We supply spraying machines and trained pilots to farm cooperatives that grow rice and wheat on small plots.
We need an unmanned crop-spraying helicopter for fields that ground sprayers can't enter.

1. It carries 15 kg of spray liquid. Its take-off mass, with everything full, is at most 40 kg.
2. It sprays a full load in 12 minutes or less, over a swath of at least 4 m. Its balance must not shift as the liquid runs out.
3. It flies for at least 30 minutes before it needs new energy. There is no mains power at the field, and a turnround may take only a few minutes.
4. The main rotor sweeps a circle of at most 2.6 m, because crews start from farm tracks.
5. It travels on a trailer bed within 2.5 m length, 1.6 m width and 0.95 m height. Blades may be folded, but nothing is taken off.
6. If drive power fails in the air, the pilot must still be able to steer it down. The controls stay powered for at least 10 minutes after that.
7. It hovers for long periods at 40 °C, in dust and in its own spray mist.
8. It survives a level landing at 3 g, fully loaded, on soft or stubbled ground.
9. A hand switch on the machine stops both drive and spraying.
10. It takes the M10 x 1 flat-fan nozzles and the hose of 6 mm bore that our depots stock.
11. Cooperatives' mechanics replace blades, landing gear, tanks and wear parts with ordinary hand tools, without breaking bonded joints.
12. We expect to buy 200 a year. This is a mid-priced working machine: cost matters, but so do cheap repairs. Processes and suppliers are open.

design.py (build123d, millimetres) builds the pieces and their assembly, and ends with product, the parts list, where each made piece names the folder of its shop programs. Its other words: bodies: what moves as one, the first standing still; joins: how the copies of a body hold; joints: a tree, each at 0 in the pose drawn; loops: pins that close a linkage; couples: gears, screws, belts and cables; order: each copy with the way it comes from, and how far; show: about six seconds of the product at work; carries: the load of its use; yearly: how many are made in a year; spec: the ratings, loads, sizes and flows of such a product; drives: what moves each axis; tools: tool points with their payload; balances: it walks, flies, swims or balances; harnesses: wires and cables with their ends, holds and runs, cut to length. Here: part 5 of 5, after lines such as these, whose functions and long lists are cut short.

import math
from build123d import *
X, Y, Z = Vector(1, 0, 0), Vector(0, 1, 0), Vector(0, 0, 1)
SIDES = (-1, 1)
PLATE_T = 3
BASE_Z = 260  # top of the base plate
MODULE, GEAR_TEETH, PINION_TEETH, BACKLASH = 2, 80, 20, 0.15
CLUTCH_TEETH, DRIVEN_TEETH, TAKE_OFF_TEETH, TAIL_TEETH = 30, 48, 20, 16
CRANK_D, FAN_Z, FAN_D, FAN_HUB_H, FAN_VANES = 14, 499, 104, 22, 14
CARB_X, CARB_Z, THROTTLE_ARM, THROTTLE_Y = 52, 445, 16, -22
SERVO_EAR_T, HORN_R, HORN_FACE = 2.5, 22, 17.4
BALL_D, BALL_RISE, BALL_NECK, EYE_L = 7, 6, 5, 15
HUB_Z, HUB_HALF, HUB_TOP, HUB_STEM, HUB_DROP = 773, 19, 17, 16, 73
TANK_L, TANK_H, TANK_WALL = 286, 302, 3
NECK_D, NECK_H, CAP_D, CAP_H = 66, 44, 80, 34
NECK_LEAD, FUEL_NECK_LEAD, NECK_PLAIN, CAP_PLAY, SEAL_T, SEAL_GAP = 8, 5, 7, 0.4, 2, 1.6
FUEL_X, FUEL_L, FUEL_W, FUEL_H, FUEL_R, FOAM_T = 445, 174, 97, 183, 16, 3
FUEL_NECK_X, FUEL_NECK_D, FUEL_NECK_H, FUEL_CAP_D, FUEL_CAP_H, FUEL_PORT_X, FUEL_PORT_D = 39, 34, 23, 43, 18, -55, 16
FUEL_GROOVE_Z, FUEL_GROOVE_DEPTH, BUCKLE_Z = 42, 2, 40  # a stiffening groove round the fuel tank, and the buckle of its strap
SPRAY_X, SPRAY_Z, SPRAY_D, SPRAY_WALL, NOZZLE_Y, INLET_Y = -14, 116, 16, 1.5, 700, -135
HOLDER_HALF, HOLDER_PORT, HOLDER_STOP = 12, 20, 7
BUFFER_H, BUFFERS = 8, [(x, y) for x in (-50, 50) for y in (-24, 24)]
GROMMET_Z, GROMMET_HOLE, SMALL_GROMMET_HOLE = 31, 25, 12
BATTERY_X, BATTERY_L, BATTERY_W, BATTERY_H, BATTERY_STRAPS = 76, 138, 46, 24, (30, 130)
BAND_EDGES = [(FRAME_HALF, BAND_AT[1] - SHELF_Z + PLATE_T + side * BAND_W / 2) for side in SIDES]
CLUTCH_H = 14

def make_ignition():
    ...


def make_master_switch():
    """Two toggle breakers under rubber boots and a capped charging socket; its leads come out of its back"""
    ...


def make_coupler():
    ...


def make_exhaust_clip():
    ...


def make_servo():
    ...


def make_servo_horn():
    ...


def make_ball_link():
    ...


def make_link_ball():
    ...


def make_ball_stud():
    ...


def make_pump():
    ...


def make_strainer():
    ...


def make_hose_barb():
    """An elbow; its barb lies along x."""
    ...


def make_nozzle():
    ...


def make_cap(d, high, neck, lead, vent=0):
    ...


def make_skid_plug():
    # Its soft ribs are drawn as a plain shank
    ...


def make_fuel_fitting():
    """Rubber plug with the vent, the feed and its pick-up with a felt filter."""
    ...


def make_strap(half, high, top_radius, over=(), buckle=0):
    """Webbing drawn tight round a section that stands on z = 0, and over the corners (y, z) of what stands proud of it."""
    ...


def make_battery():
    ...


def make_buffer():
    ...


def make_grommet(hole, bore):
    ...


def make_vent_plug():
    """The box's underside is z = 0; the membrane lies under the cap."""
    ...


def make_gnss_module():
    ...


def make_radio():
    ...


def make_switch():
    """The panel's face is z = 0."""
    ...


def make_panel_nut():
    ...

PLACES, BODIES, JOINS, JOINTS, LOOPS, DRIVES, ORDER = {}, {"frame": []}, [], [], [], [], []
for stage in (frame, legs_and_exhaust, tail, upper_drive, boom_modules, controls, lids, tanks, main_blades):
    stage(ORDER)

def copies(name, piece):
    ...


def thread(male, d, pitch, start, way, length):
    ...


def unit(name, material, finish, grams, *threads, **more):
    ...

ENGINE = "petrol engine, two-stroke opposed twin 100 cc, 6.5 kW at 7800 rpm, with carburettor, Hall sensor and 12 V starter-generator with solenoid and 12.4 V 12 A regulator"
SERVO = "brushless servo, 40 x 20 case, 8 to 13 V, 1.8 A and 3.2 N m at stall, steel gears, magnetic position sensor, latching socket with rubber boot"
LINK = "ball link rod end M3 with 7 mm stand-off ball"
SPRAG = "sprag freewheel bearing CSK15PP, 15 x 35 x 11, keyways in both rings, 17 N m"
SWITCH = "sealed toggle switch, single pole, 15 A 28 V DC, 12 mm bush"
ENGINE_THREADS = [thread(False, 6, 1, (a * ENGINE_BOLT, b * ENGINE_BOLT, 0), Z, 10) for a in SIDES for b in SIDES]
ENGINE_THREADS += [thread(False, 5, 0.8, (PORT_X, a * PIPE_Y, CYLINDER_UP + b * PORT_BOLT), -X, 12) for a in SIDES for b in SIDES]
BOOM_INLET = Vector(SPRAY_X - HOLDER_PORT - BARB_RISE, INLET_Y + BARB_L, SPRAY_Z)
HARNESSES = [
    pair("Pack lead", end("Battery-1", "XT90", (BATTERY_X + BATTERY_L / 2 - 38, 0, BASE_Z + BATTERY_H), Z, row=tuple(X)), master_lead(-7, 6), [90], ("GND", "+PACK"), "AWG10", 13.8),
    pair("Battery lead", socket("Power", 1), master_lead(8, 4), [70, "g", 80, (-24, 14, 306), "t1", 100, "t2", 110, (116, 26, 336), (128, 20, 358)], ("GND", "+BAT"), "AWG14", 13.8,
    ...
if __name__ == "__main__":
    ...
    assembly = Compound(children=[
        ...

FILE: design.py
        *copies("Ignition", make_ignition()),  # Ignition
        *copies("Exhaust coupler", make_coupler()),  # Exhaust coupler
        *copies("Exhaust clip", make_exhaust_clip()),  # Exhaust clip
        *copies("Servo", make_servo()),  # Servo
        *copies("Servo horn", make_servo_horn()),  # Servo horn
        *copies("Ball link", make_ball_link()),  # Ball link
        *copies("Link ball", make_link_ball()),  # Link ball
        *copies("Ball stud", make_ball_stud()),  # Ball stud
        *copies("Pump", make_pump()),  # Pump
        *copies("Strainer", make_strainer()),  # Strainer
        *copies("Hose barb", make_hose_barb()),  # Hose barb
        *copies("Nozzle", make_nozzle()),  # Nozzle
        *copies("Tank cap", make_cap(CAP_D, CAP_H, NECK_D, NECK_LEAD, vent=1.5)),  # Tank cap
        *copies("Fuel cap", make_cap(FUEL_CAP_D, FUEL_CAP_H, FUEL_NECK_D, FUEL_NECK_LEAD)),  # Fuel cap
        *copies("Skid plug", make_skid_plug()),  # Skid plug
        *copies("Fuel fitting", make_fuel_fitting()),  # Fuel fitting
        *copies("Fuel strap", make_strap(FUEL_W / 2, PLATE_T + FOAM_T + FUEL_H, FUEL_R, BAND_EDGES, BUCKLE_Z)),  # Fuel strap
        *copies("Battery strap", make_strap(BATTERY_W / 2, PLATE_T + BATTERY_H, 3)),  # Battery strap
        *copies("Battery", make_battery()),  # Battery
        *copies("Rubber buffer", make_buffer()),  # Rubber buffer
        *copies("Grommet", make_grommet(GROMMET_HOLE, 19)),  # Grommet
        *copies("Small grommet", make_grommet(SMALL_GROMMET_HOLE, 8)),  # Small grommet
        *copies("Vent plug", make_vent_plug()),  # Vent plug
        *copies("Satellite receiver", make_gnss_module()),  # Satellite receiver
        *copies("Radio", make_radio()),  # Radio
        *copies("Master switch", make_master_switch()),  # Master switch
        *copies("Stop switch", make_switch()),  # Stop switch
        *copies("Switch nut", make_panel_nut()),  # Switch nut
    ])

product = {
    "name": "Unmanned crop-spraying helicopter",
    "yearly": 200,
    "pieces": {
        "Side plate": {"folder": "side_plate", "material": "aluminium 6061-T6", "finish": "aluminium"},
        "Base plate": {"folder": "base_plate", "material": "aluminium 6061-T6", "finish": "aluminium"},
        "Cross bar": {"folder": "cross_bar", "material": "aluminium 6061-T6", "finish": "aluminium"},
        "Tank bearer": {"folder": "tank_bearer", "material": "aluminium 6061-T6", "finish": "aluminium"},
        "Bearer cleat": {"folder": "bearer_cleat", "material": "aluminium 6061-T6", "finish": "aluminium"},
        "Jack bar": {"folder": "jack_bar", "material": "aluminium 6061-T6", "finish": "aluminium"},
        "Frame spacer": {"folder": "frame_spacer", "material": "aluminium 6061-T6", "finish": "aluminium"},
        "Nose shelf": {"folder": "nose_shelf", "material": "aluminium 6061-T6", "finish": "aluminium"},
        "Servo deck": {"folder": "servo_deck", "material": "aluminium 6061-T6", "finish": "black anodised aluminium"},
        "Servo bracket": {"folder": "servo_bracket", "material": "aluminium 6061-T6", "finish": "black anodised aluminium"},
        "Gear block": {"folder": "gear_block", "material": "aluminium 6061-T6", "finish": "black anodised aluminium"},
        "Top block": {"folder": "top_block", "material": "aluminium 6061-T6", "finish": "black anodised aluminium"},
        "Clutch block": {"folder": "clutch_block", "material": "aluminium 6061-T6", "finish": "aluminium"},
        "Engine mount": {"folder": "engine_mount", "material": "aluminium 6061-T6", "finish": "black anodised aluminium"},
        "Mast": {"folder": "mast", "material": "hardened shaft steel", "finish": "chrome"},
        "Mast collar": {"folder": "mast_collar", "material": "aluminium 7075-T6", "finish": "black anodised aluminium"},
        "Gear hub": {"folder": "gear_hub", "material": "aluminium 7075-T6", "finish": "aluminium"},
        "Main gear": {"folder": "main_gear", "material": "acetal (POM)", "finish": "black plastic"},
        "Pinion shaft": {"folder": "pinion_shaft", "material": "alloy steel 42CrMo4", "finish": "blackened steel"},
        "Clutch drum": {"folder": "clutch_drum", "material": "steel C45", "finish": "blackened steel"},
        "Long sleeve": {"folder": "long_sleeve", "material": "aluminium 6061-T6", "finish": "aluminium"},
        "Short sleeve": {"folder": "short_sleeve", "material": "aluminium 6061-T6", "finish": "aluminium"},
        "Fan": {"folder": "fan", "material": "aluminium 6061-T6", "finish": "aluminium"},
        "Cooling hood": {"folder": "cooling_hood", "material": "PA6-GF30", "finish": "black plastic"},
        "Hood floor": {"folder": "hood_floor", "material": "aluminium 5052-H32", "finish": "aluminium"},
        "Exhaust header": {"folder": "exhaust_header", "material": "stainless steel 304", "finish": "stainless steel"},
        "Exhaust flange": {"folder": "exhaust_flange", "material": "stainless steel 304", "finish": "stainless steel"},
        "Inlet cone": {"folder": "inlet_cone", "material": "aluminium 6061-T6", "finish": "aluminium"},
        "Tail cone": {"folder": "tail_cone", "material": "aluminium 6061-T6", "finish": "aluminium"},
        "Silencer barrel": {"folder": "silencer_barrel", "material": "aluminium 6061-T6", "finish": "aluminium"},
        "Tail pipe": {"folder": "tail_pipe", "material": "aluminium 6061-T6", "finish": "aluminium"},
        "Silencer hanger": {"folder": "silencer_hanger", "material": "aluminium 6061-T6", "finish": "black anodised aluminium"},
        "Fixed ring": {"folder": "fixed_ring", "material": "aluminium 7075-T6", "finish": "black anodised aluminium"},
        "Turning ring": {"folder": "turning_ring", "material": "aluminium 7075-T6", "finish": "black anodised aluminium"},
        "Swash guide": {"folder": "swash_guide", "material": "acetal (POM)", "finish": "black plastic"},
        "Rotor hub": {"folder": "rotor_hub", "material": "aluminium 7075-T6", "finish": "black anodised aluminium"},
        "Damper": {"folder": "damper", "material": "rubber NBR", "finish": "black rubber"},
        "Spindle": {"folder": "spindle", "material": "hardened shaft steel", "finish": "chrome"},
        "Blade grip": {"folder": "blade_grip", "material": "aluminium 7075-T6", "finish": "black anodised aluminium"},
        "Pitch arm": {"folder": "pitch_arm", "material": "aluminium 7075-T6", "finish": "black anodised aluminium"},
        "Driver arm": {"folder": "driver_arm", "material": "aluminium 7075-T6", "finish": "aluminium"},
        "Driver link": {"folder": "driver_link", "material": "aluminium 7075-T6", "finish": "aluminium"},
        "Main blade": {"folder": "main_blade", "material": "SMC", "finish": "dark grey paint"},
        "Blade weight": {"folder": "blade_weight", "material": "brass C360", "finish": "brass"},
        "Root plate": {"folder": "root_plate", "material": "aluminium 7075-T6", "finish": "black anodised aluminium"},
        "Root spacer": {"folder": "root_spacer", "material": "aluminium 7075-T6", "finish": "black anodised aluminium"},
        "Root bush": {"folder": "root_bush", "material": "stainless steel 303", "finish": "stainless steel"},
        "Tail blade": {"folder": "tail_blade", "material": "PA6-GF30", "finish": "light grey plastic"},
        "Tail boom": {"folder": "tail_boom", "material": "aluminium 6061-T6", "finish": "aluminium"},
        "Boom saddle": {"folder": "boom_saddle", "material": "aluminium 6061-T6", "finish": "black anodised aluminium"},
        "Boom cap": {"folder": "boom_cap", "material": "aluminium 6061-T6", "finish": "black anodised aluminium"},
        "Roller plate": {"folder": "roller_plate", "material": "aluminium 7075-T6", "finish": "black anodised aluminium"},
        "Boom clamp": {"folder": "boom_clamp", "material": "aluminium 6061-T6", "finish": "black anodised aluminium"},
        "Boom strut": {"folder": "boom_strut", "material": "aluminium 6061-T6", "finish": "aluminium"},
        "Strut eye": {"folder": "strut_eye", "material": "PA12", "finish": "black plastic"},
        "Tail housing": {"folder": "tail_housing", "material": "aluminium 6061-T6", "finish": "aluminium"},
        "Tail cheek": {"folder": "tail_cheek", "material": "aluminium 6061-T6", "finish": "aluminium"},
        "Cheek post": {"folder": "cheek_post", "material": "aluminium 6061-T6", "finish": "black anodised aluminium"},
        "Tail guard": {"folder": "tail_guard", "material": "aluminium 7075-T6", "finish": "aluminium"},
        "Tail shaft": {"folder": "tail_shaft", "material": "hardened shaft steel", "finish": "chrome"},
        "Tail hub": {"folder": "tail_hub", "material": "alloy steel 42CrMo4", "finish": "blackened steel"},
        "Tail grip": {"folder": "tail_grip", "material": "aluminium 7075-T6", "finish": "black anodised aluminium"},
        "Slider sleeve": {"folder": "slider_sleeve", "material": "phosphor bronze", "finish": "bronze"},
        "Pitch yoke": {"folder": "pitch_yoke", "material": "aluminium 7075-T6", "finish": "black anodised aluminium"},
        "Tail link": {"folder": "tail_link", "material": "aluminium 7075-T6", "finish": "aluminium"},
        "Slider ring": {"folder": "slider_ring", "material": "aluminium 7075-T6", "finish": "aluminium"},
        "Bell crank": {"folder": "bell_crank", "material": "aluminium 7075-T6", "finish": "black anodised aluminium"},
        "Leg": {"folder": "leg", "material": "aluminium 6061-T6", "finish": "aluminium"},
        "Skid": {"folder": "skid", "material": "aluminium 6061-T6", "finish": "aluminium"},
        "Side rail": {"folder": "side_rail", "material": "aluminium 6061-T6", "finish": "aluminium"},
        "Tee": {"folder": "tee", "material": "PA12", "finish": "black plastic"},
        "Front joint": {"folder": "front_joint", "material": "PA12", "finish": "black plastic"},
        "Leg clamp": {"folder": "leg_clamp", "material": "aluminium 6061-T6", "finish": "black anodised aluminium"},
        "Spray tank": {"folder": "spray_tank", "material": "HDPE", "finish": "white plastic"},
        "Tank hoop": {"folder": "tank_hoop", "material": "stainless steel 304", "finish": "blackened steel"},
        "Tank pad": {"folder": "tank_pad", "material": "acetal (POM)", "finish": "black plastic"},
        "Tank spigot": {"folder": "tank_spigot", "material": "HDPE", "finish": "white plastic"},
        "Fuel tank": {"folder": "fuel_tank", "material": "HDPE", "finish": "#dcdcd6 plastic"},
        "Fuel band": {"folder": "fuel_band", "material": "aluminium 5052-H32", "finish": "aluminium"},
        "Fuel pad": {"folder": "fuel_pad", "material": "foam", "finish": "black foam"},
        "Pump tray": {"folder": "pump_tray", "material": "aluminium 5052-H32", "finish": "aluminium"},
        "Spray tube": {"folder": "spray_tube", "material": "aluminium 6061-T6", "finish": "aluminium"},
        "Cross clamp": {"folder": "cross_clamp", "material": "aluminium 6061-T6", "finish": "black anodised aluminium"},
        "Inlet block": {"folder": "inlet_block", "material": "aluminium 6061-T6", "finish": "black anodised aluminium"},
        "Nozzle holder": {"folder": "nozzle_holder", "material": "aluminium 6061-T6", "finish": "aluminium"},
        "Electronics box": {"folder": "electronics_box", "material": "PBT-GF30", "finish": "light grey plastic"},
        "Box lid": {"folder": "box_lid", "material": "PBT-GF30", "finish": "light grey plastic"},
        "Antenna case": {"folder": "antenna_case", "material": "PA12", "finish": "grey plastic"},
        "Antenna lid": {"folder": "antenna_lid", "material": "PA12", "finish": "white plastic"},
        "Box gasket": {"folder": "box_gasket", "material": "foam", "finish": "grey foam"},
        "Antenna gasket": {"folder": "antenna_gasket", "material": "foam", "finish": "grey foam"},
        "Box tray": {"folder": "box_tray", "material": "aluminium 6061-T6", "finish": "black anodised aluminium"},
        "Radio tray": {"folder": "radio_tray", "material": "aluminium 6061-T6", "finish": "black anodised aluminium"},
        "Radio pad": {"folder": "radio_pad", "material": "foam", "finish": "black foam"},
        "Flight board": {"folder": "flight_board", "material": "FR4", "finish": "green plastic"},
        "Power board": {"folder": "power_board", "material": "FR4", "finish": "green plastic"},
        "Blade spar": {"folder": "blade_spar", "material": "G10 laminate", "finish": "green plastic"},
        "Blade core": {"folder": "blade_core", "material": "foam", "finish": "white foam"},
        "Cap screw M3x10": {"bought": "ISO4762 M3x10", "finish": "blackened steel"},
        "Cap screw M3x12": {"bought": "ISO4762 M3x12", "finish": "blackened steel"},
        "Cap screw M3x16": {"bought": "ISO4762 M3x16", "finish": "blackened steel"},
        "Cap screw M4x8": {"bought": "ISO4762 M4x8", "finish": "blackened steel"},
        "Cap screw M4x12": {"bought": "ISO4762 M4x12", "finish": "blackened steel"},
        "Cap screw M4x16": {"bought": "ISO4762 M4x16", "finish": "blackened steel"},
        "Cap screw M4x20": {"bought": "ISO4762 M4x20", "finish": "blackened steel"},
        "Cap screw M4x25": {"bought": "ISO4762 M4x25", "finish": "blackened steel"},
        "Cap screw M4x30": {"bought": "ISO4762 M4x30", "finish": "blackened steel"},
        "Cap screw M4x35": {"bought": "ISO4762 M4x35", "material": "stainless steel A2", "finish": "stainless steel"},
        "Cap screw M5x12": {"bought": "ISO4762 M5x12", "finish": "blackened steel"},
        "Cap screw M5x16": {"bought": "ISO4762 M5x16", "finish": "blackened steel"},
        "Cap screw M5x35": {"bought": "ISO4762 M5x35", "finish": "blackened steel"},
        "Cap screw M5x40": {"bought": "ISO4762 M5x40", "finish": "blackened steel"},
        "Cap screw M6x16": {"bought": "ISO4762 M6x16", "finish": "blackened steel"},
        "Cap screw M6x25": {"bought": "ISO4762 M6x25", "finish": "blackened steel"},
        "Cap screw M6x40": {"bought": "ISO4762 M6x40", "finish": "blackened steel"},
        "Cap screw M8x20": {"bought": "ISO4762 M8x20", "finish": "blackened steel"},
        "Button screw M4x8": {"bought": "ISO7380 M4x8", "finish": "blackened steel"},
        "Button screw M4x10": {"bought": "ISO7380 M4x10", "finish": "blackened steel"},

        "Button screw M4x12": {"bought": "ISO7380 M4x12", "finish": "blackened steel"},
        "Button screw M4x16": {"bought": "ISO7380 M4x16", "finish": "blackened steel"},
        "Button screw M5x12": {"bought": "ISO7380 M5x12", "finish": "blackened steel"},
        "Lock nut M3": {"bought": "ISO10511 M3"},
        "Lock nut M4": {"bought": "ISO10511 M4", "material": "stainless steel A2", "finish": "stainless steel"},
        "Lock nut M5": {"bought": "ISO7040 M5"},
        "Lock nut M6": {"bought": "ISO7040 M6"},
        "Lock nut M8": {"bought": "ISO7040 M8"},
        "Jam nut M4": {"bought": "ISO4032 M4"},
        "Link rod M3x16": {"bought": "ROD M3x16", "finish": "stainless steel"},
        "Link rod M3x20": {"bought": "ROD M3x20", "finish": "stainless steel"},
        "Link rod M3x45": {"bought": "ROD M3x45", "finish": "stainless steel"},
        "Link rod M3x114": {"bought": "ROD M3x114", "finish": "stainless steel"},
        "Set screw M5x6": {"bought": "ISO4026 M5x6", "material": "stainless steel A2", "finish": "stainless steel"},
        "Tapping screw": {"bought": "TAPPING 2.9x9.5"},
        "Washer M3": {"bought": "ISO7089 M3"},
        "Washer M4": {"bought": "ISO7089 M4"},
        "Washer M8": {"bought": "ISO7089 M8"},
        "Grooved pin": unit("grooved pin ISO 8740 3 x 16", "steel", "steel", 0.9),
        "Guide pin": unit("half-length grooved pin ISO 8745 4 x 24", "stainless steel", "stainless steel", 2.4),
        "Thick washer M6": unit("hardened washer DIN 6340, 6.4 x 17 x 3", "steel", "blackened steel", 4.6),
        "Thick washer M8": unit("hardened washer DIN 6340, 8.4 x 23 x 4", "steel", "blackened steel", 11.3),
        "Tail bush": unit("hardened steel sleeve 4 x 6 x 12", "steel", "steel", 1.5),
        "Tail spacer": unit("spacer sleeve 6.1 x 13 x 4", "aluminium", "aluminium", 1.1),
        "Pilot bush": unit("oil-filled sintered bronze bush ISO 2795, 6 x 10 x 6", "bronze", "bronze", 2),
        "Roller shim": unit("shim ring 5 x 6.8 x 1", "steel", "steel", 0.1),
        "Roller spacer": unit("spacer sleeve 5.1 x 6.8 x 11", "steel", "steel", 1.4),
        "Clinch nut": {"bought": "CLINCH M4"},
        "Tank seal": unit("flat seal FKM 48 x 67 x 2", "rubber FKM", "black rubber", 6),
        "Fuel seal": unit("flat seal NBR 22 x 35 x 2", "rubber NBR", "black rubber", 1.5),
        "Shoulder screw": unit("shoulder screw 4 x 6, M3 x 5, 12.9", "steel", "blackened steel", 1.7, thread(True, 3, 0.5, (0, 0, 0), -Z, 5)),
        "Tail blade bolt": unit("shoulder screw 4 x 20, M3 x 7, 12.9", "steel", "blackened steel", 3.1, thread(True, 3, 0.5, (0, 0, 0), -Z, 7)),
        "Blade bolt": unit("shoulder screw ISO 7379 10 x 40, M8 x 13, 12.9", "steel", "blackened steel", 39, thread(True, 8, 1.25, (0, 0, 0), -Z, 13)),
        "Key": unit("parallel key DIN6885 A 5 x 5 x 16, steel C45", "steel", "steel", 3),
        "Low key": unit("low parallel key DIN6885-3 A 5 x 3 x 20, steel C45", "steel", "steel", 2.2),
        "Ring key": unit("parallel key DIN6885 A 2 x 2 x 20, steel C45", "steel", "steel", 0.6),
        "Circlip": unit("internal circlip DIN 472 35 x 1.5", "spring steel", "blackened steel", 3.3),
        "Spindle shim": unit("shim ring 15 x 19 x 1", "steel", "steel", 0.8),
        "Tail shaft spacer": unit("spacer sleeve 8.1 x 10.5 x 8", "aluminium", "aluminium", 0.8),
        "Bearing 6004 inner": {"bought": "BEARING 6004"},
        "Bearing 6004 outer": {"bought": "BEARING 6004"},
        "Bearing 6002 inner": {"bought": "BEARING 6002"},
        "Bearing 6002 outer": {"bought": "BEARING 6002"},
        "Bearing 6902 inner": {"bought": "BEARING 6902"},
        "Bearing 6902 outer": {"bought": "BEARING 6902"},
        "Bearing 688 inner": {"bought": "BEARING 688"},
        "Bearing 688 outer": {"bought": "BEARING 688"},
        "Bearing 686 inner": {"bought": "BEARING 686"},
        "Bearing 686 outer": {"bought": "BEARING 686"},
        "Bearing 685 inner": {"bought": "BEARING 685"},
        "Bearing 685 outer": {"bought": "BEARING 685"},
        "Bearing 6700 inner": unit("thin-section ball bearing 6700, stainless, 10 x 15 x 3", "stainless steel", "steel", 0.5),
        "Bearing 6700 outer": unit("thin-section ball bearing 6700, stainless, 10 x 15 x 3", "stainless steel", "steel", 1),
        "Bearing 6808 inner": unit("thin-section ball bearing 6808-2RS, 40 x 52 x 7", "bearing steel", "steel", 13),
        "Bearing 6808 outer": unit("thin-section ball bearing 6808-2RS, 40 x 52 x 7", "bearing steel", "steel", 20),
        "Grip thrust housing washer": unit("axial deep-groove ball bearing 15 x 28 x 9, 18.3 kN static", "bearing steel", "steel", 8.9),
        "Grip thrust cage": unit("axial deep-groove ball bearing 15 x 28 x 9, 18.3 kN static", "bearing steel", "brass", 6),
        "Grip thrust shaft washer": unit("axial deep-groove ball bearing 15 x 28 x 9, 18.3 kN static", "bearing steel", "steel", 9.1),
        "Tail thrust housing washer": unit("thrust ball bearing F6-12M, 6 x 12 x 4.5", "bearing steel", "steel", 0.8),
        "Tail thrust cage": unit("thrust ball bearing F6-12M, 6 x 12 x 4.5", "bearing steel", "brass", 0.5),
        "Tail thrust shaft washer": unit("thrust ball bearing F6-12M, 6 x 12 x 4.5", "bearing steel", "steel", 0.8),
        "Freewheel inner": unit(SPRAG, "bearing steel", "steel", 16),
        "Freewheel outer": unit(SPRAG, "bearing steel", "steel", 44),
        "Swash ball": unit("spherical plain bearing 20 x 35 x 16, PTFE-lined in race and bore", "bearing steel", "chrome", 30),
        "Swash race": unit("spherical plain bearing 20 x 35 x 16, PTFE-lined in race and bore", "bearing steel", "chrome", 26),
        "Clutch pulley": unit("timing pulley HTD 5M, 30 teeth, 25 mm belt, bore 15, keyway", "aluminium 6061", "aluminium", 115),
        "Driven pulley": unit("timing pulley HTD 5M, 48 teeth, 25 mm belt, one flange, bore 35 with keyway and circlip groove", "aluminium 6061", "black anodised aluminium", 205),
        "Take-off pulley": unit("timing pulley HTD 5M, 20 teeth, 9 mm belt, bore 15, keyway", "aluminium 6061", "aluminium", 27),
        "Tail pulley": unit("timing pulley HTD 5M, 16 teeth, 9 mm belt, bore 8, pin hole", "aluminium 6061", "aluminium", 19),
        "Main belt": unit("timing belt round-tooth 5 mm, 25 wide, endless, 435 long, 87 teeth, high-torque grade", "rubber", "black rubber", 37, flexible=True),
        "Tail belt": unit("timing belt round-tooth 5 mm, 9 wide, endless, 3270 long, 654 teeth", "rubber", "black rubber", 100, flexible=True),
        "Engine": unit(ENGINE, "aluminium", "aluminium", 3550, *ENGINE_THREADS),
        "Crankshaft": unit(ENGINE, "steel", "steel", 260, thread(True, 12, 1.25, (0, 0, FAN_HUB_H - 1), Z, CLUTCH_H)),
        "Throttle lever": unit(ENGINE, "steel", "zinc steel", 10, thread(False, 3, 0.5, (THROTTLE_ARM, 0, 0), -Z, 4)),
        "Clutch": unit("centrifugal clutch 64 mm, three sprung lined shoes, 6 mm pilot, engages at 3500 rpm, 20 N m", "steel", "blackened steel", 216, thread(False, 12, 1.25, (0, 0, 0), Z, CLUTCH_H - 0.5)),
        "Ignition": unit("twin-spark capacitor ignition 6 to 14 V, 0.9 A, with tachometer output", "aluminium", "dark grey paint", 190),
        "Exhaust coupler": unit("exhaust clamp sleeve 25 x 31, stainless, graphite-lined, 550 C", "stainless steel", "stainless steel", 34),
        "Exhaust clip": unit("stainless bolt clip 29 to 31, 12 wide", "stainless steel", "stainless steel", 14),
        "Servo": unit(SERVO, "pa6, glass-filled", "black plastic", 64),
        "Servo horn": unit(SERVO, "aluminium", "aluminium", 4, thread(False, 3, 0.5, (HORN_R, 0, HORN_FACE), -Z, 4)),
        "Ball link": unit(LINK, "PA6-GF30", "black plastic", 0.6, thread(False, 3, 0.5, (EYE_L, 0, 0), -X, 8.6)),
        "Link ball": unit(LINK, "stainless steel", "chrome", 1.5),
        "Ball stud": unit("ball stud 5 mm, M3", "stainless steel", "chrome", 1.5, thread(True, 3, 0.5, (0, 0, 0), -Z, 5)),
        "Pump": unit("diaphragm pump 12 V 30 W, 2.6 l/min, 4.8 bar, FKM valves", "PP", "black plastic", 420),
        "Strainer": unit("suction strainer 50 mesh with two inlets, hose 6 mm, FKM seal", "PP", "black plastic", 35),
        "Hose barb": unit("hose barb fitting M10x1, hose 6 mm, elbow, with thread sealant", "PP", "white plastic", 3, thread(True, 10, 1, (0, 0, 0), -Z, 8)),
        "Nozzle": unit("flat fan nozzle 110-02 with anti-drip valve, M10x1, 0.8 l/min at 3 bar", "acetal", "light grey plastic", 7, thread(True, 10, 1, (0, 0, 0), -Z, 8)),
        "Tank cap": unit("vented canister cap 66 mm", "HDPE", "grey plastic", 55),
        "Fuel cap": unit("fuel cap 34 mm", "HDPE", "dark grey plastic", 11),
        "Skid plug": unit("tube end plug 20 x 1.5", "LDPE", "black plastic", 2),
        "Fuel fitting": unit("fuel tank plug 16 mm with vent, pick-up hose and felt filter", "rubber NBR", "grey rubber", 22),
        "Fuel strap": unit("hook-and-loop strap 20 x 600", "fabric", "grey fabric", 12, flexible=True),
        "Battery strap": unit("hook-and-loop strap 20 x 250", "fabric", "black fabric", 5, flexible=True),
        "Battery": unit("lithium polymer pack 3S 11.1 V 3.7 Ah, 80 A, with protection board and thermistor", "lithium polymer", "dark grey plastic", 305),
        "Rubber buffer": unit("rubber buffer mount 10 x 8 M3, two studs, silicone, 200 C", "silicone rubber", "black rubber", 2.5, thread(True, 3, 0.5, (0, 0, 0), -Z, 8), thread(True, 3, 0.5, (0, 0, BUFFER_H), Z, 7)),
        "Grommet": unit("EPDM cable grommet, bore 19, groove 25 x 2", "rubber", "black rubber", 2.5),
        "Small grommet": unit("EPDM cable grommet, bore 8, groove 12 x 2", "rubber", "black rubber", 0.8),
        "Vent plug": unit("push-in vent plug with ePTFE membrane, for a 5 mm hole in a 2 mm wall, IP67", "silicone rubber", "black rubber", 0.4),
        "Satellite receiver": unit("GNSS module with patch aerial and compass, 5 V 0.1 A", "FR4", "green plastic", 22),
        "Radio": unit("radio control transceiver 2.4 GHz with telemetry to the pilot, serial, 5 V 0.1 A, sealed", "ABS", "light grey plastic", 60),
        "Master switch": unit("sealed master switch, 32 V DC: toggle circuit breakers 15 A and 20 A, charging socket", "ABS", "black plastic", 150),
        "Stop switch": unit(SWITCH, "steel", "chrome", 24, thread(True, 12, 0.75, (0, 0, -PLATE_T), Z, 11)),
        "Switch nut": unit("panel nut M12x0.75", "brass", "chrome", 1.7, thread(False, 12, 0.75, (0, 0, 0), Z, 2.5)),
    },
    "bodies": BODIES,
    "joins": JOINS,
    "joints": JOINTS,
    "loops": LOOPS,
    "couples": [
        {"follows": "pinion", "drive": "rotor", "ratio": GEAR_TEETH / PINION_TEETH, "between": ["Pinion shaft-1", "Main gear-1"]},
        {"follows": "drum", "drive": "pinion", "between": ["Clutch pulley-1", "Driven pulley-1"], "belt": "Main belt-1"},
        # A centrifugal clutch, drawn engaged: under 3,500 rpm its springs hold the lined shoes 0.4 clear of the drum
        {"follows": "crank", "drive": "drum", "ratio": 1, "between": ["Clutch-1", "Clutch drum-1"], "friction": True},
        {"follows": "tail rotor", "drive": "pinion", "ratio": TAKE_OFF_TEETH / TAIL_TEETH, "between": ["Tail pulley-1", "Take-off pulley-1"], "belt": "Tail belt-1"},
    ],
    "drives": DRIVES,
    "balances": True,
    "harnesses": HARNESSES,
    "order": ORDER,
    "tools": [{"on": "Base plate-1", "at": (0, 0, BASE_Z + TANK_H / 2), "payload_kg": 15}],
    "carries": [{"on": ["Spray tank-1", "Spray tank-2"], "newtons": 150}],
    "spec": {
        "grams": 22500,
        "size": [None, None, 800],
        "volts": 11.1,
        "loads": [{"on": "Rotor hub-1", "newtons": 400, "way": tuple(Z), "at": (0, 0, HUB_Z)}, {"joint": "rotor", "newton_metres": 35}, {"in": "Spray tube-1", "bar": 2.5}],
        "flows": [{"of": "water", "bar": 2.5, "in": tuple(BOOM_INLET - Y * 2), "out": (SPRAY_X, side * NOZZLE_Y, SPRAY_Z - HOLDER_PORT - 16), "bore": 3} for side in SIDES],
    },
    "show": [
        {"move": {"rotor": 180, "rear servo": -11, "left servo": -11, "right servo": -11, "throttle servo": 22}, "seconds": 1, "steady": True},
        {"move": {"rotor": 540, "rear servo": 12, "left servo": 12, "right servo": 12, "tail servo": -30}, "seconds": 1.2, "steady": True},
        {"move": {"rotor": 900, "rear servo": 5, "left servo": -3, "right servo": 13, "tail servo": -15}, "seconds": 1.2, "steady": True},
        {"move": {"rotor": 1260, "rear servo": 5, "left servo": 13, "right servo": -3, "tail servo": 20}, "seconds": 1.2, "steady": True},
        {"move": {"rotor": 1620, "rear servo": -13, "left servo": -13, "right servo": -13, "tail servo": 0, "throttle servo": -20}, "seconds": 1.4, "steady": True},
    ],
}
